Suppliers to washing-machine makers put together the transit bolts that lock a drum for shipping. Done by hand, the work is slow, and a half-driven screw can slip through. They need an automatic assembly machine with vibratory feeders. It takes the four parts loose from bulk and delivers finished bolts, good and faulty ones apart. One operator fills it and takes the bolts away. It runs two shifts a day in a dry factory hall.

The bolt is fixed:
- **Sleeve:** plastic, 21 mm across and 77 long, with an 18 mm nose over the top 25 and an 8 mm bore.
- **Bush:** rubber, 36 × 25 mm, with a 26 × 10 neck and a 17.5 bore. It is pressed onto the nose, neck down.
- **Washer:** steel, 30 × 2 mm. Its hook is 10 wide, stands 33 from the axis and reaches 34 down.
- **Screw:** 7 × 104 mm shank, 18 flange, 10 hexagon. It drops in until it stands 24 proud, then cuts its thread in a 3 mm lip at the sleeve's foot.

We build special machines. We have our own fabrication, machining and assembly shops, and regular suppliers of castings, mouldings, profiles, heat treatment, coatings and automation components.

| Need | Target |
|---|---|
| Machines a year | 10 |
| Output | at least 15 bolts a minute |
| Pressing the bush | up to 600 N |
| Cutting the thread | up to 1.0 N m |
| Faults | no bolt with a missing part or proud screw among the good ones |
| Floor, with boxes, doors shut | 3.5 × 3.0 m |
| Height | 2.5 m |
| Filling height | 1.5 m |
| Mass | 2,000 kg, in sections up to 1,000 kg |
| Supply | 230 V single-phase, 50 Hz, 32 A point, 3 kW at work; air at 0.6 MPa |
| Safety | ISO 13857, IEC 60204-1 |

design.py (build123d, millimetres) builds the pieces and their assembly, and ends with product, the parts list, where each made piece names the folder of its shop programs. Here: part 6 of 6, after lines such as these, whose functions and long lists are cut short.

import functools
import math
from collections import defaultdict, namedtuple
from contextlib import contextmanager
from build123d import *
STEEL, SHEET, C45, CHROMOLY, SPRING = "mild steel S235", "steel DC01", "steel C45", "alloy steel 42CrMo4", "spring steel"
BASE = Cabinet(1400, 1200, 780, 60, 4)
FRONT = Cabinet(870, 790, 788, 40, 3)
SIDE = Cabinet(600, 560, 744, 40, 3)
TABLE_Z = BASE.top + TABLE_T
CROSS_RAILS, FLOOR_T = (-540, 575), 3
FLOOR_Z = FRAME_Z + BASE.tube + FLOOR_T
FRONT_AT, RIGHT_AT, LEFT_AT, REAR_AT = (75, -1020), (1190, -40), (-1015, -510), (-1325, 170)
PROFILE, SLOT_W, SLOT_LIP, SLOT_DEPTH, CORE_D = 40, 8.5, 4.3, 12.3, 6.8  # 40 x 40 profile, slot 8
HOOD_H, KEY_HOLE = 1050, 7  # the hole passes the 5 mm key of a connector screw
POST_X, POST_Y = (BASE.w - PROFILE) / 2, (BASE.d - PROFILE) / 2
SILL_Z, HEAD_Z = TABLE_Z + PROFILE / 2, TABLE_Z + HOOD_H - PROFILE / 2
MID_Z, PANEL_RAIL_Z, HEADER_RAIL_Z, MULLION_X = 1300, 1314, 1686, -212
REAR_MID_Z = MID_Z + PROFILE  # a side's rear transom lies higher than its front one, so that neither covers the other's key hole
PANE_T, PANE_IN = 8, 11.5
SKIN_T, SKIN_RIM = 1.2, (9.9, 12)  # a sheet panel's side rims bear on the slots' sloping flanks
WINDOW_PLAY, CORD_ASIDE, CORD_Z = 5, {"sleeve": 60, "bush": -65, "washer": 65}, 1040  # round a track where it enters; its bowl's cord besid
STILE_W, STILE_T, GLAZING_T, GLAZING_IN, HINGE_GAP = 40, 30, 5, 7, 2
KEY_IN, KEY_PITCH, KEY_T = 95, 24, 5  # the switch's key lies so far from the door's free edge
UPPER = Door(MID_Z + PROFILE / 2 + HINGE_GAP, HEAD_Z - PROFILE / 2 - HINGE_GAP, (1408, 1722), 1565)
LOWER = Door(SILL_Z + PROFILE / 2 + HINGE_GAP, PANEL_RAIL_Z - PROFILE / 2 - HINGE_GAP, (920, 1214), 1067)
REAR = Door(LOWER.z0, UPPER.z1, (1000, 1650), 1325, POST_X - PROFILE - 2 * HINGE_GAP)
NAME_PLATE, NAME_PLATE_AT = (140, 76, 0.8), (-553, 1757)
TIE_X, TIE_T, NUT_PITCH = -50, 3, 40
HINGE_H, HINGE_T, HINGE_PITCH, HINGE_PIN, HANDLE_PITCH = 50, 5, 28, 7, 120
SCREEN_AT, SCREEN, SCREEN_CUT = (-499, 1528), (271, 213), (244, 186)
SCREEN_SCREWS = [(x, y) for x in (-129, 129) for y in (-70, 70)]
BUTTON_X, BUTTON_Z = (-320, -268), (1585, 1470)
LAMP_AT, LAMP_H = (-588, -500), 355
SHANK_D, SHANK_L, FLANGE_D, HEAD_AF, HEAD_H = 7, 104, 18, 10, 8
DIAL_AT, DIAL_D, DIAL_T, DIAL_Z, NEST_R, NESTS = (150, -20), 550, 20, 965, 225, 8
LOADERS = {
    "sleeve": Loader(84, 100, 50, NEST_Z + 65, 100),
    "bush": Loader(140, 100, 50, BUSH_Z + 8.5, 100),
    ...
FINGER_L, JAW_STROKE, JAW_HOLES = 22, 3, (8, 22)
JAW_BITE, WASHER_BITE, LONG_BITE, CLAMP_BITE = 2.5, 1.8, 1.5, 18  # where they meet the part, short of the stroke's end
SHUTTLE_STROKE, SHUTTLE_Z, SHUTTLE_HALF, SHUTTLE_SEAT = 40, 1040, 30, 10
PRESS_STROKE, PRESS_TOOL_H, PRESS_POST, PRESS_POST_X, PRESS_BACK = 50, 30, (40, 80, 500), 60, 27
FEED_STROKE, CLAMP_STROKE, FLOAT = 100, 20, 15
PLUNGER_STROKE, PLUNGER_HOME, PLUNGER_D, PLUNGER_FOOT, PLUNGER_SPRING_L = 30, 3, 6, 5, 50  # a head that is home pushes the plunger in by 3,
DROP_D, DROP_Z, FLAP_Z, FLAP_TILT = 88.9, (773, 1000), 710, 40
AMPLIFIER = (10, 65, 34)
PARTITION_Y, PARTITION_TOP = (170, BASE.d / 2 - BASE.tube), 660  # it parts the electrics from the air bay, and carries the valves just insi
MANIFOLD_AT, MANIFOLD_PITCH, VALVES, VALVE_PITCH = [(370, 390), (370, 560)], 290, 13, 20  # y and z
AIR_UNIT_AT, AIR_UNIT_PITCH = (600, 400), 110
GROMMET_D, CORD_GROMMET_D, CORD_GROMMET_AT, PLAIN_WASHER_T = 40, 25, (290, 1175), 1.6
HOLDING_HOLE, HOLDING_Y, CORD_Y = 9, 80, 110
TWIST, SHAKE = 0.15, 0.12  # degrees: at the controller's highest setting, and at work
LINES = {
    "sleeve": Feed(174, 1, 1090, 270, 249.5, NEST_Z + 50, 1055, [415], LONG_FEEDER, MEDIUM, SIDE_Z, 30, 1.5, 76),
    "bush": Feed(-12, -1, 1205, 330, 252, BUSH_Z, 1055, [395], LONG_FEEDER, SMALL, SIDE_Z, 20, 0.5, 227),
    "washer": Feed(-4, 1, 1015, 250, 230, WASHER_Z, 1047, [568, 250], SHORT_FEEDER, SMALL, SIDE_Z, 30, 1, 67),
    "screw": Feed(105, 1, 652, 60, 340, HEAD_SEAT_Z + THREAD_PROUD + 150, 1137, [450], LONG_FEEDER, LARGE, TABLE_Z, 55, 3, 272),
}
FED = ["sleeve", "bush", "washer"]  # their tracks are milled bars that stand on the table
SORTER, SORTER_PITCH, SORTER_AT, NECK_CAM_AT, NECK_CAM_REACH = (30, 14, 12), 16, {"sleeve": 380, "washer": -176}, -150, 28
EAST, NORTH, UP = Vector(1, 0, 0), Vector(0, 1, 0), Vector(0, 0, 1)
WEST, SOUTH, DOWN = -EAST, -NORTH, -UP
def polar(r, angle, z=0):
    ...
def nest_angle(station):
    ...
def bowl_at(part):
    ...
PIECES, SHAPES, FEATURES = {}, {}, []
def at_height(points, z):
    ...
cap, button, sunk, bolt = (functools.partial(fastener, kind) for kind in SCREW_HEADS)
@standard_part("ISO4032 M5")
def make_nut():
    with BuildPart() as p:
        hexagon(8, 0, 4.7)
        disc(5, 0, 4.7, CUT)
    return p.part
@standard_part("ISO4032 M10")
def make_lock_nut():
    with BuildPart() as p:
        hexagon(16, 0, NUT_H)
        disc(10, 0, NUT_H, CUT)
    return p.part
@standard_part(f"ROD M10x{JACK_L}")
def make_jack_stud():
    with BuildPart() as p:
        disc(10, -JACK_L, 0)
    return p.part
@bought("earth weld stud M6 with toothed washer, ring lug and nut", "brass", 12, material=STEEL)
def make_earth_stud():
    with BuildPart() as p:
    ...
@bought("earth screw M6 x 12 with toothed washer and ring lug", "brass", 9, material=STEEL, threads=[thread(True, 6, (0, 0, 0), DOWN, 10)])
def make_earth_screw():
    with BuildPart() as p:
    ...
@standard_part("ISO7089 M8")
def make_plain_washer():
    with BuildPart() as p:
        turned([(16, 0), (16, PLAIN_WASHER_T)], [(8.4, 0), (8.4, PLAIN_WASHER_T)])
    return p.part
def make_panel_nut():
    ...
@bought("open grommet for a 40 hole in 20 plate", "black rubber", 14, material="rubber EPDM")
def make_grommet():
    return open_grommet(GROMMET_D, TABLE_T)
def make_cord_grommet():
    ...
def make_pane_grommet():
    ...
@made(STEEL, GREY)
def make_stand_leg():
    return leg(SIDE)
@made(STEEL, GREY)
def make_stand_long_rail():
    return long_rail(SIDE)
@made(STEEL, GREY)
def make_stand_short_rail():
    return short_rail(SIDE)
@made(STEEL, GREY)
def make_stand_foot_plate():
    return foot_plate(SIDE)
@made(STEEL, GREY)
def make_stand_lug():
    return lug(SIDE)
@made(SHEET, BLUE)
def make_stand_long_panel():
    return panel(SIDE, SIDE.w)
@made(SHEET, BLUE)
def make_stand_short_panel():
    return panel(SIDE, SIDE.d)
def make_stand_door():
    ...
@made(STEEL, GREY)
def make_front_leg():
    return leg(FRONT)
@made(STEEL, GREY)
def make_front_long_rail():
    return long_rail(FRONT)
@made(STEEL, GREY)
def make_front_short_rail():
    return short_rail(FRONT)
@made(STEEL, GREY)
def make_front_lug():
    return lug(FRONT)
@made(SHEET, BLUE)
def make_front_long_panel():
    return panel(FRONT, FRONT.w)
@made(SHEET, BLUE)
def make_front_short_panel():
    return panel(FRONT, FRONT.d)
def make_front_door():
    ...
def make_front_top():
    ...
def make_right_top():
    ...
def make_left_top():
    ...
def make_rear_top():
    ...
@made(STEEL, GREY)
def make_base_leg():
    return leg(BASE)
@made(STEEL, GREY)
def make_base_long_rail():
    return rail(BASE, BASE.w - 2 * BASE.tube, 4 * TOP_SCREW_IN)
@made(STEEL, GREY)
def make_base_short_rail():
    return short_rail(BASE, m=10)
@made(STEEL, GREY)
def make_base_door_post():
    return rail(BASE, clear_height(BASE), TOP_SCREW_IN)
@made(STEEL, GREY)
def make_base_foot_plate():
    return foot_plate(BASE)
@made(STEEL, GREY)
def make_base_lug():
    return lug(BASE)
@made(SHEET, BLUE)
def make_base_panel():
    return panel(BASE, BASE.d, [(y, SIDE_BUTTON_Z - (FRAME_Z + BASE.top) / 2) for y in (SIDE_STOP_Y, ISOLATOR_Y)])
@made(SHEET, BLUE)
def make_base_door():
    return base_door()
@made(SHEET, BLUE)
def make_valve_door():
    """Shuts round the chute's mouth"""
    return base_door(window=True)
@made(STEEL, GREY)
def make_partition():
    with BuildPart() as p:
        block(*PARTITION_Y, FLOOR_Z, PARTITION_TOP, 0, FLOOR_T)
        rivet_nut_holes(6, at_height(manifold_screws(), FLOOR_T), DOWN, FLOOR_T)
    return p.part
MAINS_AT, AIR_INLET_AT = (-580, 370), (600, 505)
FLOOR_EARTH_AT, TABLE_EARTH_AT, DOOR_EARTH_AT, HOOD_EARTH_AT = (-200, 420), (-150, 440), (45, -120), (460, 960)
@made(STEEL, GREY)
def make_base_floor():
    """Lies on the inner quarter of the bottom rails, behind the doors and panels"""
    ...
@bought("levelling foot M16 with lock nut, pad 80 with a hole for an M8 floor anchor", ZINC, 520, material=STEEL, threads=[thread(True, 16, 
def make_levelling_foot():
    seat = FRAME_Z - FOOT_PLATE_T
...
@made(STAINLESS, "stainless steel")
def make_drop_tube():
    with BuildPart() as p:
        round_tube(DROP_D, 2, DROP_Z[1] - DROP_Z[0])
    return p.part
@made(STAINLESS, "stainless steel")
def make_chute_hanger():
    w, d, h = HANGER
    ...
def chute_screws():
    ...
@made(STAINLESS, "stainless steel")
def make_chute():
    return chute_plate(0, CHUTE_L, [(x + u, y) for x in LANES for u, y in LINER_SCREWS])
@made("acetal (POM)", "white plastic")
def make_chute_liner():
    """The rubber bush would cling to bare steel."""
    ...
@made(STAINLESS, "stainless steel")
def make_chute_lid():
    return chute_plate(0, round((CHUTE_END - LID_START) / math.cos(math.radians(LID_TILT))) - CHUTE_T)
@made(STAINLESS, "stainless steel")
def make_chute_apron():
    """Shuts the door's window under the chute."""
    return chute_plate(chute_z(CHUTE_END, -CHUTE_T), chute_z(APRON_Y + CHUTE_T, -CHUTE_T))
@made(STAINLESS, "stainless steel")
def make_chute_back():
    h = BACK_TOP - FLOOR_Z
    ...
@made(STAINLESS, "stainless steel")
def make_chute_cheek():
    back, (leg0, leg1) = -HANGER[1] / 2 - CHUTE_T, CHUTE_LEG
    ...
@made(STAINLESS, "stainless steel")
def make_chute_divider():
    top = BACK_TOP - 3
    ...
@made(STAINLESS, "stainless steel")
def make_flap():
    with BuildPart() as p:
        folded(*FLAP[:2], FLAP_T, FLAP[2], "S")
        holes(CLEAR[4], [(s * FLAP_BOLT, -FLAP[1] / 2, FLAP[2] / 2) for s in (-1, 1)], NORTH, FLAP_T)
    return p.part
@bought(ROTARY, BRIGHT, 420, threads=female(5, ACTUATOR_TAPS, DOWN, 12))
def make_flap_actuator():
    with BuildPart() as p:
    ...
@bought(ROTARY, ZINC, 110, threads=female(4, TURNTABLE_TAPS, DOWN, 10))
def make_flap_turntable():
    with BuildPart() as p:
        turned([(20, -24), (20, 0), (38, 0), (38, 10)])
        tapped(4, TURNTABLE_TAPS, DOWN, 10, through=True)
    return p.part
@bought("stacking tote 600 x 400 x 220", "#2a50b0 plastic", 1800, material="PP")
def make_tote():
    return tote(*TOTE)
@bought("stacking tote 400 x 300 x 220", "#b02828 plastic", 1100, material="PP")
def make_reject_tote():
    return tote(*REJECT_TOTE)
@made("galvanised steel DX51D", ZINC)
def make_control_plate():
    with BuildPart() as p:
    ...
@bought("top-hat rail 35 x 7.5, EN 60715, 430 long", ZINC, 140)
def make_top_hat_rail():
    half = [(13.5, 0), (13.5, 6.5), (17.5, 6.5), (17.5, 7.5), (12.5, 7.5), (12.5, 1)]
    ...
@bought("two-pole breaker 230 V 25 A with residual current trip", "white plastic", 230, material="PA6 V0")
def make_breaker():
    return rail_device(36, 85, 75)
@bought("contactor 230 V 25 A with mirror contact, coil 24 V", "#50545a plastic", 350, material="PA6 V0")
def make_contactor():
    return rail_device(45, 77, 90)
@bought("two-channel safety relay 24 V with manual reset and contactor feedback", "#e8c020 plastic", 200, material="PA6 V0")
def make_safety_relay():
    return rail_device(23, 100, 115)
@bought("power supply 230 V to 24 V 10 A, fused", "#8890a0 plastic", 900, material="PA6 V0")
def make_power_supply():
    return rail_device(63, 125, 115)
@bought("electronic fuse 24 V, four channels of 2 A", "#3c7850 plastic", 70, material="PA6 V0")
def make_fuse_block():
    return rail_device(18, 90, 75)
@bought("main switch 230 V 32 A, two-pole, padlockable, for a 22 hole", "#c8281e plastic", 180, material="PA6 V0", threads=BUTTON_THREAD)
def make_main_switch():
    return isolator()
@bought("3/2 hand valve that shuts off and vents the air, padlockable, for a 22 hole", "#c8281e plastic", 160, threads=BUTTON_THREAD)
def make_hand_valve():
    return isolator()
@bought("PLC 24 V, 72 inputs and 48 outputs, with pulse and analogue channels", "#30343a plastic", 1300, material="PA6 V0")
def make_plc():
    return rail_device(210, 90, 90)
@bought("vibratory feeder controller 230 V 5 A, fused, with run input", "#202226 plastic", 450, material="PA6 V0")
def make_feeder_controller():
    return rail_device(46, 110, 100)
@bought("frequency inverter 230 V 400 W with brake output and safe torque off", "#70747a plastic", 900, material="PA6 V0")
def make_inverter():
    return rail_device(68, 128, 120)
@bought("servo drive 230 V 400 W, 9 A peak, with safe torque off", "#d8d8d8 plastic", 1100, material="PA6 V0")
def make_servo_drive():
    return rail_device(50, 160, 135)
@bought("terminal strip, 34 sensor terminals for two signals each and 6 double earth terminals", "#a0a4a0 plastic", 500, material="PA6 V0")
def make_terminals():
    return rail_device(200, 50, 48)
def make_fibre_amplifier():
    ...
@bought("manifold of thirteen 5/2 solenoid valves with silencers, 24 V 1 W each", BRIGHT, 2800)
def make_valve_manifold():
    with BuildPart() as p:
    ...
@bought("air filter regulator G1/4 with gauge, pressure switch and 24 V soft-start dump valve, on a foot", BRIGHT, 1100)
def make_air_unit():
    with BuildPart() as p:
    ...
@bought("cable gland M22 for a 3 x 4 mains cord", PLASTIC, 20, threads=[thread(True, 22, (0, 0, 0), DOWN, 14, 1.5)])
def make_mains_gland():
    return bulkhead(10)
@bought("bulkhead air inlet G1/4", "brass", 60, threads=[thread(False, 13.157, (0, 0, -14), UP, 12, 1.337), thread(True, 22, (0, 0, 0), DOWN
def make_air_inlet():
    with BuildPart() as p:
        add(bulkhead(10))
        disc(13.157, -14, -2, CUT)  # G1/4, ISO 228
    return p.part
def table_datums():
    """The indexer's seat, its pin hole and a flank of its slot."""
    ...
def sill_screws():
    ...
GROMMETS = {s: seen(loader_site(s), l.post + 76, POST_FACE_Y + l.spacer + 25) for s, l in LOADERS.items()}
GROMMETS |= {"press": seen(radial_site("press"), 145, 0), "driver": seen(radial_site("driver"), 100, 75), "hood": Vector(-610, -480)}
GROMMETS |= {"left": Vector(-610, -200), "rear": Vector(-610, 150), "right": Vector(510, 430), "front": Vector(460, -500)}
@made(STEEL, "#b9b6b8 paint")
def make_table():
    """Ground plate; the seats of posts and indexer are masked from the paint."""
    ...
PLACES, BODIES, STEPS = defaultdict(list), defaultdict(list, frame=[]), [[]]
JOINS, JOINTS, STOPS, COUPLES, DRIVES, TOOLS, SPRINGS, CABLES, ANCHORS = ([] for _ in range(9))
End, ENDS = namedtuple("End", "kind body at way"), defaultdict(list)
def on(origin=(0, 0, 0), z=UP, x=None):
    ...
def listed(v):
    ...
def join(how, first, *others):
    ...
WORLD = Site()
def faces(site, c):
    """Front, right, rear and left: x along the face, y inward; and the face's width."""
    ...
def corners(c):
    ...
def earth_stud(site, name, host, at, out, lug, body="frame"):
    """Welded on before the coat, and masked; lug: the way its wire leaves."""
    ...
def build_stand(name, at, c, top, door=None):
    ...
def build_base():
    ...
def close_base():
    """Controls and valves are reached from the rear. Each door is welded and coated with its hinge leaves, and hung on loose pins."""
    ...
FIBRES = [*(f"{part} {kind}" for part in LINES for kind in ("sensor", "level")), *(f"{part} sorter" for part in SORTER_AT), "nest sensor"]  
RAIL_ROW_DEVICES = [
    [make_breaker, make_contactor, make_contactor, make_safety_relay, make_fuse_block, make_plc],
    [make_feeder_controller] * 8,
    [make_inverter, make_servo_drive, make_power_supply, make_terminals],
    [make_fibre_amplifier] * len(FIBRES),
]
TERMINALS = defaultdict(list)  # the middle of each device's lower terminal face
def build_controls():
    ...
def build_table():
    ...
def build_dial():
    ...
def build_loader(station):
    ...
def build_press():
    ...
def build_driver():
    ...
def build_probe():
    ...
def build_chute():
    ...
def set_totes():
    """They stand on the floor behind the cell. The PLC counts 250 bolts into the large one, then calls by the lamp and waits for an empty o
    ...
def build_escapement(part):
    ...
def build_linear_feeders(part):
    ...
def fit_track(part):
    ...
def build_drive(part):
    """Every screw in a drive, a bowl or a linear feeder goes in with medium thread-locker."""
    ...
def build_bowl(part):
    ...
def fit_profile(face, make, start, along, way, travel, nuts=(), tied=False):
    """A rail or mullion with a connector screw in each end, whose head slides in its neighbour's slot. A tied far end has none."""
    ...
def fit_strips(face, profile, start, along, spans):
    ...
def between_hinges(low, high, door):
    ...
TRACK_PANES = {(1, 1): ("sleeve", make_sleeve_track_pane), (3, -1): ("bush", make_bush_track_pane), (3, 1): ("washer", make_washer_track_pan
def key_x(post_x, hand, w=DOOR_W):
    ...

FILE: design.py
def build_hood():
    y, top, walls, strips = PROFILE / 2, TABLE_Z + HOOD_H, faces(WORLD, BASE), []

    def rail_across(face, make, x0, z, way=UP, travel=None, nuts=(), tied=False):
        name = fit_profile(face, make, (x0, y, z), EAST, way, travel or top - z + 30, nuts, tied)
        strips.append((face, name, (x0, 0, z), EAST, [(0, round(make().bounding_box().size.Z))]))

    def infill_at(face, make, x, z0, z1):
        return face.put(make, on((x, y - PANE_T / 2, (z0 + z1) / 2), NORTH, EAST) if PIECES[make.piece]["material"] == SHEET else on((x, y + PANE_T / 2, (z0 + z1) / 2), SOUTH, EAST), UP, top - z0)

    WORLD.screws(button(8, 20), at_height(sill_screws(), TABLE_Z + SLOT_LIP), UP)
    rear_keys = [key_x(-hand * POST_X, hand, REAR.w) for hand in (1, -1)]
    for k, (face, span) in enumerate(walls):
        half, x = span / 2 - PROFILE, MULLION_X if k == 0 else 0
        with face.group(WEST if k < 2 else EAST, span):  # a mullion's foot is tightened from under its sill, before that goes on the table
            rail_across(face, (make_long_sill, make_side_sill)[k % 2], -half, SILL_Z, nuts=rear_keys * (k == 2))
            mullion = fit_profile(face, make_mullion if k else make_front_mullion, (x, y, SILL_Z + y), UP, WEST, half + x + PROFILE)
        strips.append((face, mullion, (x, 0, 0), UP, [(SILL_Z + y, HEAD_Z - y)] if k else between_hinges(SILL_Z + y, HEAD_Z - y, UPPER)))
    front, rear = walls[0][0], walls[2][0]
    blank = infill_at(front, make_blank_panel, RIGHT_BAY_X, SILL_Z, MID_Z)
    earth_stud(front, "hood earth", blank, (HOOD_EARTH_AT[0], y - PANE_T / 2 + SKIN_T, HOOD_EARTH_AT[1]), NORTH, DOWN)
    x, z = CORD_GROMMET_AT
    join("snap", front.put(make_cord_grommet, on((x, y - PANE_T / 2, z), SOUTH), SOUTH, 20), blank)
    upper_keys, lower_key = [key_x(MULLION_X, 1), key_x(POST_X, -1)], key_x(-POST_X, 1)
    rail_across(front, make_door_transom, MULLION_X + y, MID_Z, nuts=upper_keys)
    rail_across(front, make_panel_rail, y - POST_X, PANEL_RAIL_Z, nuts=[lower_key, MULLION_X + TIE_X], tied=True)
    front.put(make_catch_nut, on((MULLION_X, PROFILE, PANEL_RAIL_Z), UP, EAST), UP, top - PANEL_RAIL_Z)
    tie = front.at(on((MULLION_X, PROFILE, PANEL_RAIL_Z), NORTH, EAST))
    tie.put(make_rail_tie, travel=20)
    tie.screws(button(5, 12), at_height(TIE_SCREWS, TIE_T), UP)
    infill_at(front, make_control_panel, LEFT_BAY_X, PANEL_RAIL_Z, HEADER_RAIL_Z)
    rail_across(front, make_panel_rail, y - POST_X, HEADER_RAIL_Z)
    header = infill_at(front, make_header_panel, LEFT_BAY_X, HEADER_RAIL_Z, HEAD_Z)
    join("glue", front.put(make_name_plate, on((NAME_PLATE_AT[0], y - PANE_T / 2, NAME_PLATE_AT[1]), SOUTH, EAST), SOUTH, 20), header)
    for face, x, z, out in [(front, x, MID_Z, DOWN) for x in upper_keys] + [(front, lower_key, PANEL_RAIL_Z, UP)] + [(rear, x, SILL_Z, DOWN) for x in rear_keys]:
        catch = face.at(on((x, PROFILE, z), out, EAST * out.Z))
        catch.put(make_door_switch, way=NORTH, travel=30)
        catch.screws(cap(5, 20), [(s * 20, SWITCH_T, 0) for s in (-1, 1)], NORTH)
        catch.ends("door switches" if face is front else "rear switches", "safety", [(0, SWITCH_T, 0)], NORTH)
    fit_controls(front.at(on((0, y - PANE_T / 2, 0), NORTH, EAST)))
    hinge_nuts = lambda x, door, face=front: [face.put(make_hinge_nut, on((x, 0, z), UP, WEST), UP, top - z + 30) for z in door.hinges]
    hinge_nuts(MULLION_X, UPPER)
    for k, (face, span) in list(enumerate(walls))[1::2]:
        for s in (-1, 1):
            x, behind = s * (y + SIDE_BAY / 2), (s > 0) == (k == 1)
            z, (part, make) = REAR_MID_Z if behind else MID_Z, TRACK_PANES.get((k, s), (None, make_lower_side_pane))
            sheet = infill_at(face, make, x, SILL_Z, z)
            if part:
                u, _ = on_side_pane(part, crossing(part) + CORD_ASIDE[part], CORD_Z)
                join("snap", face.put(make_pane_grommet, on((x + u, y - PANE_T / 2, CORD_Z), SOUTH), SOUTH, 20), sheet)
            rail_across(face, make_side_transom, x - SIDE_BAY / 2, z)
            infill_at(face, make_upper_rear_pane if behind else make_upper_side_pane, x, z, HEAD_Z)
    for part in FED:
        fit_track(part)
    build_loader("unload")  # it stands over the sleeve track
    with WORLD.group():
        WORLD.put(make_roof, (0, 0, HEAD_Z - PANE_T / 2))
        WORLD.put(make_signal_lamp, (*LAMP_AT, HEAD_Z + PANE_T / 2), UP, 30)
        WORLD.put(make_panel_nut, (*LAMP_AT, HEAD_Z - PANE_T / 2 - 5), DOWN, 20)
    for k, (face, span) in enumerate(walls):
        rail_across(face, (make_long_head_rail, make_side_head_rail)[k % 2], PROFILE - span / 2, HEAD_Z, WEST, span)
    for k, (face, span) in enumerate(walls):
        x = y - span / 2
        post = face.put(make_hood_post if k else make_panel_post, (x, y, TABLE_Z), UP, HOOD_H + 20)
        before, before_span = walls[k - 1]
        for side, u, door in ((face, x, {0: LOWER, 2: REAR}.get(k)), (before, before_span / 2 - y, {1: UPPER, 3: REAR}.get(k))):
            strips.append((side, post, (u, 0, 0), UP, between_hinges(TABLE_Z, top, door) if door else [(TABLE_Z, top)]))
    hinge_nuts(-POST_X, LOWER)
    hinge_nuts(POST_X, UPPER)
    for x in (-POST_X, POST_X):
        hinge_nuts(x, REAR, rear)
    for strip in strips:
        fit_strips(*strip)


def fit_controls(panel_site):
    """The site lies on the panel's face; its y points down."""
    screen = panel_site.at((SCREEN_AT[0], -SCREEN_AT[1], 0))
    screen.unit(make_touchscreen, make_display, Location(), DOWN, 60, "frame", "frame")
    screen.screws(button(4, 6), at_height(SCREEN_SCREWS, SKIN_T), UP)
    spots = [(x, -z) for z in BUTTON_Z for x in BUTTON_X]
    for make, spot in zip((make_selector, make_start_button, make_stop_button, make_reset_button), spots):
        panel_site.put(make, (*spot, 0), DOWN, 60)
    panel_site.several(make_panel_nut, at_height(spots, SKIN_T), UP, 55)
    screen.ends("panel", "screen", [(0, 60, 32)], UP)
    panel_site.ends("panel", "multicore", at_height(spots[:2], 45), UP)
    panel_site.ends("panel", "safety", at_height(spots[2:], 45), UP)


def hang_door(name, door, post_x, hand, swing):
    """hand: 1 if it is hinged at its left. swing: until it meets the front bowl, its neighbour or its hinge's other leaf."""
    h, x0, y = (door.z1 - door.z0) / 2, HINGE_GAP / 2, STILE_T / 2
    middle, x1 = (door.z0 + door.z1) / 2, x0 + door.w
    site = faces(WORLD, BASE)[2 * (door is REAR)][0].at(on((post_x + hand * LEAF_HOLE, 0, middle), UP * hand, EAST * hand))
    glazing, rails, stiles = {
        UPPER: (make_upper_door_pane, (make_door_rail, make_key_rail), (make_upper_hinge_stile, make_upper_handle_stile)),
        LOWER: (make_lower_door_pane, (make_door_rail, make_key_rail), (make_lower_hinge_stile, make_lower_handle_stile)),
        REAR: (make_rear_door_pane, (make_rear_door_rail, make_rear_key_rail), (make_rear_hinge_stile, make_rear_handle_stile)),
    }[door]
    key_side = hand if door is LOWER else -hand
    key = site.at(on((x1 - KEY_IN, STILE_T, key_side * (h - STILE_W / 2)), NORTH, EAST))
    with site.group(SOUTH, 60):
        site.put(glazing, on(((x0 + x1) / 2, y + GLAZING_T / 2, 0), SOUTH, EAST), body=name)
        site.put(rails[key_side < 0], on((x1 - STILE_W, y, STILE_W / 2 - h), WEST, UP), DOWN, 20, name)
        site.put(rails[key_side > 0], on((x0 + STILE_W, y, h - STILE_W / 2), EAST, DOWN), UP, 20, name)
        site.put(stiles[0], (x0 + STILE_W / 2, y, -h), WEST, 20, name)
        site.put(stiles[1], on((x1 - STILE_W / 2, y, h), DOWN, WEST), EAST, 20, name)
        for x, out in ((x0, WEST), (x1, EAST)):
            site.screws(sunk(6, 55), [(x, y, s * (h - STILE_W / 2)) for s in (-1, 1)], out, name)
        site.put(make_handle, on((x1 - STILE_W / 2, 0, 0), SOUTH, UP), SOUTH, 20, name)
        site.screws(cap(6, 30), [(x1 - STILE_W / 2, -8, z - middle) for z in handle_screws(door)], SOUTH, name, 60)
        key.put(make_switch_key, travel=20, body=name)
        key.screws(sunk(4, 20), [(s * KEY_PITCH / 2, 0, KEY_T) for s in (-1, 1)], UP, name)
    for z in door.hinges:
        site.unit(make_frame_leaf, make_door_leaf, (0, -HINGE_PIN, z - middle), SOUTH, 20, "frame", name)
    site.screws(sunk(6, 16), [(-LEAF_HOLE, -HINGE_T, z - middle) for z in hinge_screws(door)], SOUTH)
    site.screws(sunk(6, 25), [(LEAF_HOLE, -HINGE_T, z - middle) for z in hinge_screws(door)], SOUTH, name)
    site.joint(name, "hinge", "frame", (0, -HINGE_PIN, 0), DOWN, [0, swing], holds_by="hand")


def build_cell():
    build_base()
    build_controls()
    build_chute()
    build_table()
    build_dial()
    for part in LINES:
        build_escapement(part)
    build_press()
    build_driver()
    build_probe()
    for part in FED:
        build_linear_feeders(part)
    for station in LINES:
        build_loader(station)


def build_guard():
    build_hood()
    close_base()
    hang_door("lower guard door", LOWER, -POST_X, 1, 90)
    hang_door("left guard door", UPPER, MULLION_X, 1, 68)
    hang_door("right guard door", UPPER, POST_X, -1, 50)
    hang_door("rear right guard door", REAR, -POST_X, 1, 186)
    hang_door("rear left guard door", REAR, POST_X, -1, 186)


def build_feeders():
    for part, at, c, top, door in (("screw", FRONT_AT, FRONT, make_front_top, make_front_door), ("washer", LEFT_AT, SIDE, make_left_top, make_stand_door), ("bush", REAR_AT, SIDE, make_rear_top, None), ("sleeve", RIGHT_AT, SIDE, make_right_top, None)):
        with WORLD.group(SOUTH if c is FRONT else EAST * math.copysign(1, at[0]), 400):
            build_stand(part, at, c, top, door)
        if part == "screw":
            build_linear_feeders(part)
            fit_track(part)
        build_drive(part)
        build_bowl(part)


def copies(piece):
    return [place * SHAPES[piece]() for place in PLACES[piece]]


Lead = namedtuple("Lead", "d finish device")
LEADS = {
    "air": Lead(4, "black plastic", None),
    "signal": Lead(3, "#55585c plastic", "Terminals"),
    "fibre": Lead(3, "#55585c plastic", "Fibre amplifier"),
    "multicore": Lead(5, "#55585c plastic", "Terminals"),
    "safety": Lead(4, "#e8c020 plastic", "Safety relay"),
    "screen": Lead(6, "black rubber", "Plc"),
    "feeder": Lead(7, "black rubber", "Feeder controller"),
    "servo power": Lead(7, "#e07818 plastic", "Servo drive"),
    "encoder": Lead(6, "#208040 plastic", "Servo drive"),
    "motor": Lead(9, "black rubber", "Inverter"),
    "earth": Lead(4, "#9cc020 plastic", "Terminals"),
}
LOW_Z, LANE_Z, LANE_X, LOOM_Y, UNDER_MOTOR_Z = TABLE_Z + 55, 690, -30, 515, 450
TO_CONTROLS = {"sleeve": [], "bush": [(LANE_X, 250)], "unload": [(LANE_X, 480)], "right": [(LANE_X, 480)], "left": [], "rear": [], "hood": []}
TO_VALVES = {"sleeve": [], "bush": [(LANE_X, 250)], "unload": [(200, 420)], "right": [(200, 420)]}
USED, VALVE_USERS = defaultdict(int), []
FEEDERS = [f"{part} {kind}" for part in LINES for kind in ("bowl", "track")]  # one to a controller; the washer track's two feeders share theirs


def rounded(body, corners, radius):
    """Straight runs between the corners, with a bend at each."""
    corners = [Vector(c) for c in corners]
    runs = [b - a for a, b in zip(corners, corners[1:])]
    ways = [run.normalized() for run in runs]
    points = [(corners[0], ways[0])]
    for k, corner in enumerate(corners[1:-1]):
        room = min(runs[j].length * (0.9 if j in (0, len(runs) - 1) else 0.48) for j in (k, k + 1))
        trim = min(room, radius * math.tan(math.radians(ways[k].get_angle(ways[k + 1]) / 2)))
        if trim > 0.5:
            points += [(corner - ways[k] * trim, ways[k]), (corner + ways[k + 1] * trim, ways[k + 1])]
    return [[body, [round(c, 1) for c in at], listed(way)] for at, way in [*points, (corners[-1], ways[-1])]]


def cable(d, finish, corners, moving=None, radius=None):
    """moving: a body and the corners on it, from where the cable hangs in a free loop to the frame."""
    radius = radius or 4.5 * d
    CABLES.append({"d": d, "finish": finish, "through": (rounded(*moving, radius) if moving else []) + rounded("frame", corners, radius)})


def next_free(what):
    USED[what] += 1
    return USED[what] - 1


def level_with(at, z):
    return Vector(at.X, at.Y, z)


def into_device(device, d):
    """From the loom in front of the control plate up into a free terminal; one of several devices is named with its number."""
    piece, _, number = device.partition("-")
    ways = 1 if piece == make_fibre_amplifier.piece else max(2, int(SHAPES[piece]().bounding_box().size.X // 10))
    at = TERMINALS[piece][int(number or 1) - 1] + EAST * 10 * (next_free(device) % ways - (ways - 1) / 2)
    under = at + DOWN * min(4.5 * d, 40)
    return [Vector(under.X, LOOM_Y, under.Z), under, at]


def into_valve(name):
    """Each drive has a 5/2 valve of its own, and so has each nozzle, with the second port plugged."""
    if name not in VALVE_USERS:
        VALVE_USERS.append(name)
    (manifold, k), port = divmod(VALVE_USERS.index(name), VALVES), next_free(f"{name} valve")
    at = Vector(FLOOR_T + 56, *MANIFOLD_AT[manifold]) + Vector(0, VALVE_PITCH * (k - (VALVES - 1) / 2), 50 * (port - 0.5))
    out = at + EAST * (42 - 12 * manifold - 6 * port)
    return [level_with(out, LANE_Z), out, at]


def in_cabinet(name, end, grommet, start):
    """From under the table to the valve or the device that serves this end."""
    lead = LEADS[end.kind]
    if end.kind == "air":
        return at_height(TO_VALVES.get(grommet, [(LANE_X, -80), (LANE_X, 180)]), LANE_Z) + into_valve(name)
    lane = TO_CONTROLS.get(grommet, [(LANE_X, -80)])
    served = {"feeder": FEEDERS, "fibre": FIBRES}.get(end.kind)
    device = f"{lead.device}-{served.index(name) + 1}" if served else lead.device
    return at_height([*lane, (lane[-1][0] if lane else start.X, LOOM_Y)], LANE_Z) + into_device(device, lead.d)


def wire(name, grommet, via=lambda stub: [], drop=False, radius=None, laid=None):
    """Leads each end of a unit out, along via (or down to the table, with drop), and through a grommet. laid: the way on from a moving unit's loop."""
    for end in ENDS[name]:
        lead, k = LEADS[end.kind], next_free(grommet)
        hole = GROMMETS[grommet] + (polar(12.5, 24 * k) if end.kind in ("air", "signal", "fibre") else polar(7.5 if grommet != "driver" else 4, 150 * k))
        stub = end.at + end.way * 6 * lead.d
        way, moving = [end.at, stub, *via(stub)], end.body != "frame"
        below = [level_with(hole, LANE_Z), *in_cabinet(name, end, grommet, hole)]
        if laid:
            corners = laid(end, stub)
            cable(lead.d, lead.finish, [*corners, level_with(hole, corners[-1].Z), *below], (end.body, way))
        elif moving:
            foot = way[-1] + (way[-1] - way[-2]).normalized() * 40
            top = [level_with(foot, LOW_Z + 70), level_with(foot, LOW_Z), level_with(hole, LOW_Z)] if drop else [level_with(hole, way[-1].Z - 130)]
            cable(lead.d, lead.finish, top + below, (end.body, way))
        else:
            way += [level_with(way[-1], LOW_Z)] * drop
            cable(lead.d, lead.finish, [*way, level_with(hole, way[-1].Z - 150 * (name == "lamp")), *below], radius=radius)


def through_pane(part, shift=Vector()):
    x, y = math.copysign(1, bowl_at(part).X), crossing(part) + CORD_ASIDE[part]
    return [Vector(x * (POST_X + out), y, z) + shift for out, z in ((70, CORD_Z), (-35, CORD_Z), (-35, LOW_Z + 40))]


def cord_way(part):
    """A magnet's cord goes down through the base, over the cabinet's top and up to where the track enters the hood."""
    hole, top = bowl_at(part) + polar(CORD_Y, LINES[part].feet + 90), LINES[part].stand_z + 4
    over = {
        "sleeve": [(1060, 90), (990, 190)],
        "bush": [(-1250, 180), (-1060, 185)],
        "washer": [(-900, -470), (-780, -425)],
        "screw": [(0, -1140), (-190, -1110), (-310, -1050), (-290, -965), (-110, -935), (90, -715), (250, -650)],
    }[part]
    inward = PANEL_WAY if part == "screw" else through_pane(part)
    return lambda stub: [level_with(hole, stub.Z), level_with(hole, top), *map(Vector, [*at_height(over, top), *inward])]


def sorter_way(part):
    """Down behind the bowl, and into the hood beside the magnet's cord."""
    top = LINES[part].stand_z + 3
    behind = {
        "sleeve": [(1400, 165, 1220), (1340, 215, 1205), (1320, 210, top), (990, 215, top)],
        "washer": [(-1230, -275, 1060), (-1230, -275, 960), (-1150, -255, top), (-850, -255, top)],
    }[part]

    def corners(end, stub):
        shift = Vector(0, 6.5 if end.kind == "air" else -6.5)
        return [*(Vector(at) + shift for at in behind), *through_pane(part, shift)]

    return corners


PANEL_WAY = [(CORD_GROMMET_AT[0], y, CORD_GROMMET_AT[1]) for y in (-635, -520)]


def arch(grommet, h):
    return lambda stub: [stub + UP * h, stub + UP * h + (level_with(GROMMETS[grommet], stub.Z) - stub).normalized() * 0.7 * h]


def link(first, second, d, finish):
    cable(d, finish, into_device(first, d)[::-1] + into_device(second, d))


def build_wiring():
    for station in LOADERS:
        wire(f"{station} reach", station)
        wire(f"{station} lift", station, arch(station, 45))
        wire(f"{station} grip", station, lambda stub: [stub + EAST * 80] * (station == "unload"))
    for part in LINES:
        back, upstream = ENDS[f"{part} escapement"][0].way, -polar(1, LINES[part].heading)
        wire(f"{part} escapement", part, lambda stub: [stub + (upstream * 70 if part == "screw" else back * 45)], drop=True)
        moves = {"sleeve": [back * 130], "washer": [back * 60], "bush": [back * 60, back * 60 + upstream * 100], "screw": [back * 35, back * 35 + DOWN * 200, back * 35 + DOWN * 200 + upstream * 110]}[part]
        wire(f"{part} sensor", part, lambda stub: [stub + move for move in moves], drop=True)
    for part, grommet in zip(LINES, ("driver", "sleeve", "left", "front")):
        out = ENDS[f"{part} level"][0].way
        wire(f"{part} level", grommet, lambda stub: [stub + out * 20], drop=True)
    wire("nest sensor", "unload", lambda stub: [level_with(stub + NORTH * y, LOW_Z) for y in (0, 150)])
    wire("rear switches", "sleeve", lambda stub: [level_with(stub + SOUTH * 40, LOW_Z)])
    wire("press", "press", lambda stub: [stub + polar(140, nest_angle("press"))])
    for name in ("driver feed", "sleeve clamp", "probe", "height sensor", "dwell switch"):
        wire(name, "driver")
    wire("spindle", "driver")
    for part, grommet in zip(LINES, ("right", "rear", "left", "front")):
        wire(f"{part} bowl", grommet, cord_way(part), radius=40)
        wire(f"{part} track", grommet, lambda stub: [Vector(at) for at in PANEL_WAY if part == "screw"], drop=part != "screw")
        if part in SORTER_AT:
            wire(f"{part} sorter", grommet, laid=sorter_way(part))
        first, second = ENDS[f"{part} cabinet earth"]
        on_floor = [at for end in (first, second) for at in (end.at + end.way * 30, level_with(end.at + end.way * 55, 2))]
        cable(*LEADS["earth"][:2], [first.at, *([*on_floor[:2], *on_floor[:1:-1]] if (first.at - second.at).length > 150 else []), second.at])
    wire("hood earth", "front", drop=True)
    for end in ENDS["floor earth"] + ENDS["table earth"]:
        stub = end.at + end.way * 40
        cable(*LEADS["earth"][:2], [end.at, stub, Vector(stub.X, LOOM_Y, stub.Z + math.copysign(40, 450 - stub.Z)), *into_device("Terminals", 4)])
    end, = ENDS["door earth"]
    cable(*LEADS["earth"][:2], [(end.at.X, LOOM_Y + 30, 400), (end.at.X, LOOM_Y + 30, 290), *into_device("Terminals", 4)], (end.body, [end.at, end.at + end.way * 20]))
    WORLD.ends("lamp", "multicore", [(*LAMP_AT, HEAD_Z + PANE_T / 2 - 14)], DOWN)
    for name in ("panel", "door switches", "lamp"):
        wire(name, "hood")
    for end in ENDS["flap"]:
        stub = level_with(end.at, UNDER_MOTOR_Z)
        onward = [(150, stub.Y, UNDER_MOTOR_Z), (150, 220, UNDER_MOTOR_Z), (150, 220, LANE_Z), *into_valve("flap")] if end.kind == "air" else [*at_height([(LANE_X, stub.Y), (LANE_X, LOOM_Y)], UNDER_MOTOR_Z), *into_device("Terminals", 3)]
        cable(*LEADS[end.kind][:2], [end.at, stub, *onward])
    end, = ENDS["dial motor"]
    cable(*LEADS["motor"][:2], [end.at, *at_height([(end.at.X, end.at.Y), (LANE_X, end.at.Y), (LANE_X, LOOM_Y)], 480), *into_device("Inverter", 9)])
    for end, way in zip(ENDS["side stops"], ("right", "left")):
        stub = end.at + end.way * 30
        cable(*LEADS["safety"][:2], [end.at, stub, *in_cabinet("side stops", end, way, stub)])
    wire_cabinet()
    pipe_supply()


def wire_cabinet():
    line, load = ENDS["main switch"]
    cable(10, "black rubber", [(MAINS_AT[0], 900, 5), (*MAINS_AT, 5), (*MAINS_AT, FLOOR_Z + 55), (MAINS_AT[0], line.at.Y, line.at.Z), line.at])
    turn = load.at + load.way * 100
    cable(10, "black rubber", [load.at, turn, (turn.X, LOOM_Y, turn.Z), *into_device("Breaker", 10)])
    controllers = [f"Feeder controller-{k + 1}" for k in range(len(FEEDERS))]
    mains = {"Breaker": ["Power supply", "Contactor-1"], "Contactor-1": ["Contactor-2"], "Contactor-2": ["Inverter", "Servo drive", *controllers]}
    control = {
        "Power supply": ["Fuse block"],
        "Fuse block": ["Plc", "Safety relay", "Terminals"],
        "Safety relay": ["Contactor-1", "Contactor-2", "Inverter", "Servo drive", "Plc"],
        "Plc": ["Terminals", "Inverter", "Servo drive", *controllers],
    }
    for links, d, finish in ((mains, 7, "black rubber"), (control, 6, "#2848b0 plastic")):
        for first, others in links.items():
            for second in others:
                link(first, second, d, finish)
    link("Breaker", "Terminals", *LEADS["earth"][:2])
    for at in TERMINALS[make_fibre_amplifier.piece]:  # the cord leaves at the end away from the fibre
        top, lead = at + UP * AMPLIFIER[1], LEADS["signal"]
        over = top + UP * 4 * lead.d
        cable(lead.d, lead.finish, [top, over, (over.X, LOOM_Y, over.Z), *into_device(lead.device, lead.d)])
    for at in [Vector(FLOOR_T + 40, y - VALVES * VALVE_PITCH / 2 + 1, z + 35) for y, z in MANIFOLD_AT]:
        y = PARTITION_Y[0] - 30
        cable(8, "#55585c plastic", [at, (at.X, y, at.Z), (LANE_X, y, at.Z), (LANE_X, LOOM_Y, at.Z), *into_device("Terminals", 8)])
    for device, y in (("Safety relay", 30), ("Terminals", 18)):  # dump valve and pressure switch
        at = Vector(AIR_UNIT_AT[0], AIR_UNIT_AT[1] + y, FLOOR_Z + 195)
        cable(5, "#55585c plastic", [at, level_with(at, LANE_Z), *at_height([*TO_CONTROLS["right"], (LANE_X, LOOM_Y)], LANE_Z), *into_device(device, 5)])


def pipe_supply():
    tube, regulator = functools.partial(cable, 8, "#3878d8 plastic"), Vector(*AIR_UNIT_AT, FLOOR_Z + 130)
    onward, inward = ENDS["hand valve"]
    first, second = (Vector(FLOOR_T + 18, *at) for at in MANIFOLD_AT)
    half, y = NORTH * (MANIFOLD_PITCH / 2 - 12), chute_screws()[0][1] - 30
    tube([(900, AIR_INLET_AT[1], 4), (*AIR_INLET_AT, 4), (*AIR_INLET_AT, FLOOR_Z - 14)])
    tube([(*AIR_INLET_AT, FLOOR_Z + 22), (*AIR_INLET_AT, 560), (570, AIR_INLET_AT[1], inward.at.Z), (570, inward.at.Y, inward.at.Z), inward.at])
    tube([onward.at, (590, onward.at.Y, onward.at.Z), (590, onward.at.Y, 520), (590, regulator.Y + 85, 420), regulator + NORTH * 85, regulator + NORTH * 45])
    tube([regulator + SOUTH * 45, (regulator.X, y, regulator.Z), (first.X, y, first.Z - 15), first - half + DOWN * 15])
    tube([first - half + UP * 15, first - half + Vector(0, -45, 15), second - half + Vector(0, -45, -15), second - half + DOWN * 15])


# ================================================================ the machine at work
def each(axis, stations, share=1):
    """That axis of several stations, at a share of its stroke."""
    strokes = {j["name"]: j["range"][1] for j in JOINTS if "range" in j}
    return {f"{s} {axis}": share * strokes[f"{s} {axis}"] for s in stations}


def show():
    """One cycle, step by step: every station works on its nest, then the dial steps on. At work the steps overlap, for about 18 bolts a minute."""
    tools = {"press": PRESS_STROKE, "probe": SHUTTLE_STROKE, "probe plunger": PLUNGER_HOME, "driver feed": FEED_STROKE - HEAD_H}
    lifted, outside = ["bush", "washer", "unload"], ["sleeve", "bush", "screw", "unload"]
    cycle = [
        (0.5, each("reach", ["screw", "unload"]) | each("grip", ["washer"]) | {"sleeve clamp": CLAMP_BITE}),
        (0.4, each("escapement", LINES)),  # the screw's fork comes out while its gripper is away
        (0.8, each("lift", lifted) | each("reach", ["screw"], 0) | tools | {"spindle": 1080}),
        (0.3, each("grip", outside, JAW_BITE / JAW_STROKE) | {"washer grip": WASHER_BITE, "unload grip": LONG_BITE, "driver feed": FEED_STROKE}),
        (0.7, each("lift", lifted, 0) | dict.fromkeys(tools, 0)),
        (0.6, each("reach", LINES) | each("reach", ["unload"], 0) | {"sleeve clamp": 0, "flap": 2 * FLAP_TILT}),
        (0.6, each("lift", LOADERS) | each("escapement", LINES, 0)),
        (0.3, each("grip", outside, 0) | each("grip", ["washer"])),
        (0.6, each("lift", LOADERS, 0)),
        (0.6, each("reach", LINES, 0) | each("grip", ["washer"], 0) | {"flap": 0}),
        (0.9, {"dial": 360 / NESTS}),
    ]
    shake = lambda k: each("bowl", LINES, (-1) ** k * SHAKE / TWIST) | each("track", [*LINES, "washer end"], (-1) ** k)
    return [{"move": move | shake(k), "seconds": seconds} for k, (seconds, move) in enumerate(cycle)]


if __name__ == "__main__":
    build_cell()
    build_guard()
    build_feeders()
    set_totes()
    build_wiring()
    assembly = Compound(children=[
        *copies("Base leg"),  # Base leg
        *copies("Base foot plate"),  # Base foot plate
        *copies("Base long rail"),  # Base long rail
        *copies("Base short rail"),  # Base short rail
        *copies("Base floor"),  # Base floor
        *copies("Base lug"),  # Base lug
        *copies("Base door post"),  # Base door post
        *copies("Pin hinge post"),  # Pin hinge post
        *copies("Partition"),  # Partition
        *copies("Earth stud"),  # Earth stud
        *copies("Rivet nut M10"),  # Rivet nut M10
        *copies("Rivet nut M6"),  # Rivet nut M6
        *copies("Levelling foot"),  # Levelling foot
        *copies("Control plate"),  # Control plate
        *copies("Top hat rail"),  # Top hat rail
        *copies("Button screw M5x10"),  # Button screw M5x10
        *copies("Nut"),  # Nut
        *copies("Breaker"),  # Breaker
        *copies("Contactor"),  # Contactor
        *copies("Safety relay"),  # Safety relay
        *copies("Fuse block"),  # Fuse block
        *copies("Plc"),  # Plc
        *copies("Feeder controller"),  # Feeder controller
        *copies("Inverter"),  # Inverter
        *copies("Servo drive"),  # Servo drive
        *copies("Power supply"),  # Power supply
        *copies("Terminals"),  # Terminals
        *copies("Fibre amplifier"),  # Fibre amplifier
        *copies("Cap screw M6x16"),  # Cap screw M6x16
        *copies("Valve manifold"),  # Valve manifold
        *copies("Cap screw M6x25"),  # Cap screw M6x25
        *copies("Air unit"),  # Air unit
        *copies("Mains gland"),  # Mains gland
        *copies("Panel nut"),  # Panel nut
        *copies("Air inlet"),  # Air inlet
        *copies("Chute"),  # Chute
        *copies("Chute divider"),  # Chute divider
        *copies("Chute cheek"),  # Chute cheek
        *copies("Chute back"),  # Chute back
        *copies("Chute apron"),  # Chute apron
        *copies("Chute lid"),  # Chute lid
        *copies("Chute liner"),  # Chute liner
        *copies("Table"),  # Table
        *copies("Dowel 6x20"),  # Dowel 6x20
        *copies("Loader post"),  # Loader post
        *copies("Cap screw M8x35"),  # Cap screw M8x35
        *copies("Escapement post"),  # Escapement post
        *copies("Gate post"),  # Gate post
        *copies("Eye post"),  # Eye post
        *copies("Fibre sensor"),  # Fibre sensor
        *copies("Chute hanger"),  # Chute hanger
        *copies("Drop tube"),  # Drop tube
        *copies("Flap actuator"),  # Flap actuator
        *copies("Flap turntable"),  # Flap turntable
        *copies("Button screw M5x12"),  # Button screw M5x12
        *copies("Flap"),  # Flap
        *copies("Button screw M4x8"),  # Button screw M4x8
        *copies("Earth screw"),  # Earth screw
        *copies("Sunk screw M10x40"),  # Sunk screw M10x40
        *copies("Grommet"),  # Grommet
        *copies("Motor plate"),  # Motor plate
        *copies("Dial motor"),  # Dial motor
        *copies("Dial motor shaft"),  # Dial motor shaft
        *copies("Cap screw M8x30"),  # Cap screw M8x30
        *copies("Pulley"),  # Pulley
        *copies("Set screw M6x10"),  # Set screw M6x10
        *copies("Guard foot"),  # Guard foot
        *copies("Cap screw M8x55"),  # Cap screw M8x55
        *copies("Indexer"),  # Indexer
        *copies("Indexer turret"),  # Indexer turret
        *copies("Indexer cam"),  # Indexer cam
        *copies("Cap screw M10x35"),  # Cap screw M10x35
        *copies("Belt guard back"),  # Belt guard back
        *copies("Belt"),  # Belt
        *copies("Upper belt guard"),  # Upper belt guard
        *copies("Lower belt guard"),  # Lower belt guard
        *copies("Dwell switch"),  # Dwell switch
        *copies("Cap screw M3x12"),  # Cap screw M3x12
        *copies("Dwell flag"),  # Dwell flag
        *copies("Cap screw M6x12"),  # Cap screw M6x12
        *copies("Anvil"),  # Anvil
        *copies("Lock nut"),  # Lock nut
        *copies("Hex bolt M10x35"),  # Hex bolt M10x35
        *copies("Dial"),  # Dial
        *copies("Nest"),  # Nest
        *copies("Cap screw M5x20"),  # Cap screw M5x20
        *copies("Sleeve"),  # Sleeve
        *copies("Bush"),  # Bush
        *copies("Hook washer"),  # Hook washer
        *copies("Transit bolt"),  # Transit bolt
        *copies("Air slide"),  # Air slide
        *copies("Air slide table"),  # Air slide table
        *copies("Cap screw M5x25"),  # Cap screw M5x25
        *copies("Sleeve shuttle"),  # Sleeve shuttle
        *copies("Cap screw M4x20"),  # Cap screw M4x20
        *copies("Bush shuttle"),  # Bush shuttle
        *copies("Washer shuttle"),  # Washer shuttle
        *copies("Fork foot"),  # Fork foot
        *copies("Screw shuttle"),  # Screw shuttle
        *copies("Sunk screw M5x20"),  # Sunk screw M5x20
        *copies("Head stop"),  # Head stop
        *copies("Press post"),  # Press post
        *copies("Press spacer"),  # Press spacer
        *copies("Press cylinder"),  # Press cylinder
        *copies("Press ram"),  # Press ram
        *copies("Cap screw M8x90"),  # Cap screw M8x90
        *copies("Press tool"),  # Press tool
        *copies("Driver column"),  # Driver column
        *copies("Guide rail 180"),  # Guide rail 180
        *copies("Guide block 180"),  # Guide block 180
        *copies("Driver carriage"),  # Driver carriage
        *copies("Servo seat"),  # Servo seat
        *copies("Servo"),  # Servo
        *copies("Servo shaft"),  # Servo shaft
        *copies("Coupling"),  # Coupling
        *copies("Spindle housing"),  # Spindle housing
        *copies("Outer ring"),  # Outer ring
        *copies("Inner ring"),  # Inner ring
        *copies("Bearing cap"),  # Bearing cap
        *copies("Cap screw M4x12"),  # Cap screw M4x12
        *copies("Spindle"),  # Spindle
        *copies("Spindle spacer"),  # Spindle spacer
        *copies("Socket spring"),  # Socket spring
        *copies("Socket"),  # Socket
        *copies("Dowel 3x20"),  # Dowel 3x20
        *copies("Cap screw M3x16"),  # Cap screw M3x16
        *copies("Feed bracket"),  # Feed bracket
        *copies("Cylinder 25x100"),  # Cylinder 25x100
        *copies("Piston rod 25x100"),  # Piston rod 25x100
        *copies("Cylinder 32x20"),  # Cylinder 32x20
        *copies("Piston rod 32x20"),  # Piston rod 32x20
        *copies("Clamp stem"),  # Clamp stem
        *copies("Clamp pad"),  # Clamp pad
        *copies("Probe post"),  # Probe post
        *copies("Probe arm"),  # Probe arm
        *copies("Cap screw M4x16"),  # Cap screw M4x16
        *copies("Height sensor"),  # Height sensor
        *copies("Probe plunger"),  # Probe plunger
        *copies("Probe spring"),  # Probe spring
        *copies("Probe tip"),  # Probe tip
        *copies("Jack stud"),  # Jack stud
        *copies("Riser foot"),  # Riser foot
        *copies("Short pillar"),  # Short pillar
        *copies("Sunk screw M8x25"),  # Sunk screw M8x25
        *copies("Long riser head"),  # Long riser head
        *copies("Long feeder"),  # Long feeder
        *copies("Long feeder bar"),  # Long feeder bar
        *copies("Cap screw M6x30"),  # Cap screw M6x30
        *copies("Riser pillar"),  # Riser pillar
        *copies("Riser head"),  # Riser head
        *copies("Linear feeder"),  # Linear feeder
        *copies("Feeder bar"),  # Feeder bar
        *copies("Loader beam"),  # Loader beam
        *copies("Short carriage"),  # Short carriage
        *copies("Reach bracket"),  # Reach bracket
        *copies("Cylinder 16x100"),  # Cylinder 16x100
        *copies("Piston rod 16x100"),  # Piston rod 16x100
        *copies("Guide rail 140"),  # Guide rail 140
        *copies("Guide block 140"),  # Guide block 140
        *copies("Lift slide"),  # Lift slide
        *copies("Jaw"),  # Jaw
        *copies("Pinion"),  # Pinion
        *copies("Gripper"),  # Gripper
        *copies("Slim finger"),  # Slim finger
        *copies("Lift bracket"),  # Lift bracket
        *copies("Cylinder 16x50"),  # Cylinder 16x50
        *copies("Piston rod 16x50"),  # Piston rod 16x50
        *copies("Plain washer"),  # Plain washer
        *copies("Cap screw M8x45"),  # Cap screw M8x45
        *copies("Bush finger"),  # Bush finger
        *copies("Sunk screw M3x12"),  # Sunk screw M3x12
        *copies("Washer finger"),  # Washer finger
        *copies("Tall carriage"),  # Tall carriage
        *copies("Guide rail 230"),  # Guide rail 230
        *copies("Guide block 230"),  # Guide block 230
        *copies("Cylinder 16x150"),  # Cylinder 16x150
        *copies("Piston rod 16x150"),  # Piston rod 16x150
        *copies("Button screw M8x20"),  # Button screw M8x20
        *copies("Long sill"),  # Long sill
        *copies("Front mullion"),  # Front mullion
        *copies("Side sill"),  # Side sill
        *copies("Mullion"),  # Mullion
        *copies("Catch nut"),  # Catch nut
        *copies("Blank panel"),  # Blank panel
        *copies("Cord grommet"),  # Cord grommet
        *copies("Door transom"),  # Door transom
        *copies("Panel rail"),  # Panel rail
        *copies("Rail tie"),  # Rail tie
        *copies("Control panel"),  # Control panel
        *copies("Header panel"),  # Header panel
        *copies("Name plate"),  # Name plate
        *copies("Door switch"),  # Door switch
        *copies("Touchscreen"),  # Touchscreen
        *copies("Display"),  # Display
        *copies("Button screw M4x6"),  # Button screw M4x6
        *copies("Selector"),  # Selector

        *copies("Start button"),  # Start button
        *copies("Stop button"),  # Stop button
        *copies("Reset button"),  # Reset button
        *copies("Hinge nut"),  # Hinge nut
        *copies("Lower side pane"),  # Lower side pane
        *copies("Side transom"),  # Side transom
        *copies("Upper side pane"),  # Upper side pane
        *copies("Sleeve track pane"),  # Sleeve track pane
        *copies("Pane grommet"),  # Pane grommet
        *copies("Upper rear pane"),  # Upper rear pane
        *copies("Bush track pane"),  # Bush track pane
        *copies("Washer track pane"),  # Washer track pane
        *copies("Sleeve track"),  # Sleeve track
        *copies("Sleeve track cover"),  # Sleeve track cover
        *copies("Level sensor"),  # Level sensor
        *copies("Bush track"),  # Bush track
        *copies("Cap screw M4x30"),  # Cap screw M4x30
        *copies("Washer track"),  # Washer track
        *copies("Cap screw M4x50"),  # Cap screw M4x50
        *copies("Track strip"),  # Track strip
        *copies("Beam spacer"),  # Beam spacer
        *copies("Unloader beam"),  # Unloader beam
        *copies("Long finger"),  # Long finger
        *copies("Cap screw M8x100"),  # Cap screw M8x100
        *copies("Roof"),  # Roof
        *copies("Signal lamp"),  # Signal lamp
        *copies("Long head rail"),  # Long head rail
        *copies("Side head rail"),  # Side head rail
        *copies("Panel post"),  # Panel post
        *copies("Hood post"),  # Hood post
        *copies("Slot strip 1320"),  # Slot strip 1320
        *copies("Slot strip 543"),  # Slot strip 543
        *copies("Slot strip 264"),  # Slot strip 264
        *copies("Slot strip 63"),  # Slot strip 63
        *copies("Slot strip 1120"),  # Slot strip 1120
        *copies("Slot strip 970"),  # Slot strip 970
        *copies("Slot strip 852"),  # Slot strip 852
        *copies("Slot strip 428"),  # Slot strip 428
        *copies("Slot strip 540"),  # Slot strip 540
        *copies("Slot strip 95"),  # Slot strip 95
        *copies("Slot strip 244"),  # Slot strip 244
        *copies("Slot strip 611"),  # Slot strip 611
        *copies("Slot strip 1050"),  # Slot strip 1050
        *copies("Slot strip 583"),  # Slot strip 583
        *copies("Slot strip 103"),  # Slot strip 103
        *copies("Slot strip 175"),  # Slot strip 175
        *copies("Slot strip 600"),  # Slot strip 600
        *copies("Valve door"),  # Valve door
        *copies("Pin hinge leaf"),  # Pin hinge leaf
        *copies("Lock"),  # Lock
        *copies("Lock spindle"),  # Lock spindle
        *copies("Lock cam"),  # Lock cam
        *copies("Button screw M5x8"),  # Button screw M5x8
        *copies("Hinge pin"),  # Hinge pin
        *copies("Base door"),  # Base door
        *copies("Base panel"),  # Base panel
        *copies("Hand valve"),  # Hand valve
        *copies("Lower door pane"),  # Lower door pane
        *copies("Main switch"),  # Main switch
        *copies("Door rail"),  # Door rail
        *copies("Key rail"),  # Key rail
        *copies("Lower hinge stile"),  # Lower hinge stile
        *copies("Lower handle stile"),  # Lower handle stile
        *copies("Sunk screw M6x55"),  # Sunk screw M6x55
        *copies("Handle"),  # Handle
        *copies("Switch key"),  # Switch key
        *copies("Sunk screw M4x20"),  # Sunk screw M4x20
        *copies("Frame leaf"),  # Frame leaf
        *copies("Door leaf"),  # Door leaf
        *copies("Sunk screw M6x16"),  # Sunk screw M6x16
        *copies("Sunk screw M6x25"),  # Sunk screw M6x25
        *copies("Upper door pane"),  # Upper door pane
        *copies("Upper hinge stile"),  # Upper hinge stile
        *copies("Upper handle stile"),  # Upper handle stile
        *copies("Rear door pane"),  # Rear door pane
        *copies("Rear key rail"),  # Rear key rail
        *copies("Rear door rail"),  # Rear door rail
        *copies("Rear hinge stile"),  # Rear hinge stile
        *copies("Rear handle stile"),  # Rear handle stile
        *copies("Front leg"),  # Front leg
        *copies("Stand foot plate"),  # Stand foot plate
        *copies("Front long rail"),  # Front long rail
        *copies("Front short rail"),  # Front short rail
        *copies("Front lug"),  # Front lug
        *copies("Pivot washer"),  # Pivot washer
        *copies("Front door"),  # Front door
        *copies("Pivot screw"),  # Pivot screw
        *copies("Front short panel"),  # Front short panel
        *copies("Front long panel"),  # Front long panel
        *copies("Front top"),  # Front top
        *copies("Tall pillar"),  # Tall pillar
        *copies("Screw rail bar"),  # Screw rail bar
        *copies("Far screw rail"),  # Far screw rail
        *copies("Near screw rail"),  # Near screw rail
        *copies("Head strip"),  # Head strip
        *copies("Cap screw M4x25"),  # Cap screw M4x25
        *copies("Large drive base"),  # Large drive base
        *copies("Cord gland"),  # Cord gland
        *copies("Rubber mount 52"),  # Rubber mount 52
        *copies("Mount foot"),  # Mount foot
        *copies("Magnet shim"),  # Magnet shim
        *copies("Magnet"),  # Magnet
        *copies("Armature"),  # Armature
        *copies("Cap screw M8x25"),  # Cap screw M8x25
        *copies("Leaf spacer"),  # Leaf spacer
        *copies("Leaf spring"),  # Leaf spring
        *copies("Spring clamp"),  # Spring clamp
        *copies("Hex bolt M10x40"),  # Hex bolt M10x40
        *copies("Large spider"),  # Large spider
        *copies("Large cover"),  # Large cover
        *copies("Seam latch"),  # Seam latch
        *copies("Large bowl disc"),  # Large bowl disc
        *copies("Bowl hub"),  # Bowl hub
        *copies("Large bowl cone"),  # Large bowl cone
        *copies("Screw drum"),  # Screw drum
        *copies("Screw spiral"),  # Screw spiral
        *copies("Pan floor"),  # Pan floor
        *copies("Pan gusset"),  # Pan gusset
        *copies("Pan wall"),  # Pan wall
        *copies("Wiper"),  # Wiper
        *copies("Hanging deck"),  # Hanging deck
        *copies("Narrow gusset"),  # Narrow gusset
        *copies("Upper band"),  # Upper band
        *copies("Entry guard"),  # Entry guard
        *copies("Rail bridge"),  # Rail bridge
        *copies("Hex bolt M12x55"),  # Hex bolt M12x55
        *copies("Stand leg"),  # Stand leg
        *copies("Stand long rail"),  # Stand long rail
        *copies("Stand short rail"),  # Stand short rail
        *copies("Stand lug"),  # Stand lug
        *copies("Stand door"),  # Stand door
        *copies("Stand short panel"),  # Stand short panel
        *copies("Stand long panel"),  # Stand long panel
        *copies("Left top"),  # Left top
        *copies("Sunk screw M6x20"),  # Sunk screw M6x20
        *copies("Small drive base"),  # Small drive base
        *copies("Rubber mount 29"),  # Rubber mount 29
        *copies("Small spider"),  # Small spider
        *copies("Small cover"),  # Small cover
        *copies("Small bowl disc"),  # Small bowl disc
        *copies("Black cone"),  # Black cone
        *copies("Washer drum"),  # Washer drum
        *copies("Washer spiral"),  # Washer spiral
        *copies("Sump floor"),  # Sump floor
        *copies("Black short wiper"),  # Black short wiper
        *copies("Sump wall"),  # Sump wall
        *copies("Hook fence"),  # Hook fence
        *copies("Fence stay"),  # Fence stay
        *copies("Washer gutter"),  # Washer gutter
        *copies("Washer riser band"),  # Washer riser band
        *copies("Washer outer track"),  # Washer outer track
        *copies("Washer guard"),  # Washer guard
        *copies("Washer landing"),  # Washer landing
        *copies("Washer landing guard"),  # Washer landing guard
        *copies("Black wiper"),  # Black wiper
        *copies("Black sorter block"),  # Black sorter block
        *copies("Black track gusset"),  # Black track gusset
        *copies("Black narrow gusset"),  # Black narrow gusset
        *copies("Washer outlet"),  # Washer outlet
        *copies("Washer stay"),  # Washer stay
        *copies("Outlet web"),  # Outlet web
        *copies("Washer outlet cover"),  # Washer outlet cover
        *copies("Air nozzle"),  # Air nozzle
        *copies("Rear top"),  # Rear top
        *copies("Rubber mount 19.5"),  # Rubber mount 19.5
        *copies("Small bowl cone"),  # Small bowl cone
        *copies("Bush drum"),  # Bush drum
        *copies("Bush spiral"),  # Bush spiral
        *copies("Bush gutter"),  # Bush gutter
        *copies("Bush riser band"),  # Bush riser band
        *copies("Bush outer track"),  # Bush outer track
        *copies("Bush guard"),  # Bush guard
        *copies("Bush landing"),  # Bush landing
        *copies("Bush landing guard"),  # Bush landing guard
        *copies("Short wiper"),  # Short wiper
        *copies("Neck cam"),  # Neck cam
        *copies("Track gusset"),  # Track gusset
        *copies("Bush outlet"),  # Bush outlet
        *copies("Outlet stay"),  # Outlet stay
        *copies("Right top"),  # Right top
        *copies("Medium drive base"),  # Medium drive base
        *copies("Rubber mount 28.5"),  # Rubber mount 28.5
        *copies("Medium spider"),  # Medium spider
        *copies("Medium cover"),  # Medium cover
        *copies("Sleeve drum"),  # Sleeve drum
        *copies("Sleeve spiral"),  # Sleeve spiral
        *copies("Sleeve gutter"),  # Sleeve gutter
        *copies("Sleeve riser band"),  # Sleeve riser band
        *copies("Sleeve deck"),  # Sleeve deck
        *copies("Sleeve guard"),  # Sleeve guard
        *copies("Sleeve ramp"),  # Sleeve ramp
        *copies("Sleeve ramp guard"),  # Sleeve ramp guard
        *copies("Sorter block"),  # Sorter block
        *copies("Ramp fence"),  # Ramp fence
        *copies("Ramp stay"),  # Ramp stay
        *copies("Catch pan floor"),  # Catch pan floor
        *copies("Catch pan wall"),  # Catch pan wall
        *copies("Sleeve outlet"),  # Sleeve outlet
        *copies("Upender back"),  # Upender back
        *copies("Upender cheek"),  # Upender cheek
        *copies("Upender front"),  # Upender front
        *copies("Sleeve outlet cover"),  # Sleeve outlet cover
        *copies("Tote"),  # Tote
        *copies("Reject tote"),  # Reject tote
    ])
    product = {
        "name": "Transit bolt assembly machine with four bowl feeders",
        "yearly": 10,

        "pieces": {name: entry for name, entry in PIECES.items() if PLACES[name]},
        "bodies": BODIES,
        "joins": JOINS,
        "joints": JOINTS,
        "stops": STOPS,
        "couples": COUPLES,
        "springs": SPRINGS,
        "tolerances": {"Table": {"datums": [listed(at) for at in table_datums()]}},
        "drives": DRIVES,
        "tools": TOOLS,
        # Supply: 230 V 50 Hz, 13 A at work and 23 A with every load at its rating, by a 3 x 4 cord through the floor gland and the padlockable main switch to the 25 A breaker.
        #   About 160 W stay in the base, and warm it by 6 K.
        # Earth: from the cord to the terminal strip, from there by a wire each to a stud or screw on floor, table, control door and blank panel, from the base's frame
        #   to each feeder's cabinet, and by a core in their cords to motors and magnets.
        # 230 V, 4 mm2, behind two 25 A contactors in series: inverter (5 A) to the dial motor (1.9 A) and its brake, 6 x 1; servo drive (5 A) to the servo (2.8 A, 9 A peak),
        #   4 x 0.75, and its encoder lead; eight fused feeder controllers (5 A) to four bowl magnets (2 A), three long linear feeders (1 A) and two short ones (0.3 A), 3 x 0.75.
        # 24 V 10 A from the power supply (1.3 A), through four 2 A electronic fuses: PLC with touchscreen (0.4 A) and lamp (0.2 A); safety relay with contactor coils and
        #   dump valve; the two valve manifolds (26 coils of 1 W); the sensors and the eleven fibre amplifiers (40 mA each).
        # Each fibre sensor's twin fibre ends in an amplifier of its own, whose cord goes to the terminal strip.
        # PLC inputs, by the terminal strip: two reed switches on each of 24 air drives, eleven fibre amplifiers (four escapements, four full tracks, two sorters, the emptied nest),
        #   dwell switch, pressure switch, selector and start button; the safety relay's signal contact; the height sensor is on an analogue input.
        # PLC outputs: valves, lamp, a run line to each feeder controller and to the inverter, pulses for the servo.
        # Three emergency stops, five door switches and the reset button go to the safety relay. It drops both contactors, whose mirror contacts it watches, the safe torque off
        #   of inverter and servo drive, and the dump valve; the PLC halts its cycle, and goes on only after reset and start.
        # Air: 0.6 MPa from the G1/4 inlet through the padlockable hand valve and the regulator to the manifolds, by two tubes to each air drive and by one to each sorter's nozzle.
        "cables": CABLES,
        "order": STEPS[0],
        "show": show(),
        "stands": False,
        "mounted": ANCHORS,  # the cell and the four cabinets are each anchored to the floor through the pads of their feet
        "spec": {"grams": 1500000, "volts": 230, "watts": 3000},
    }
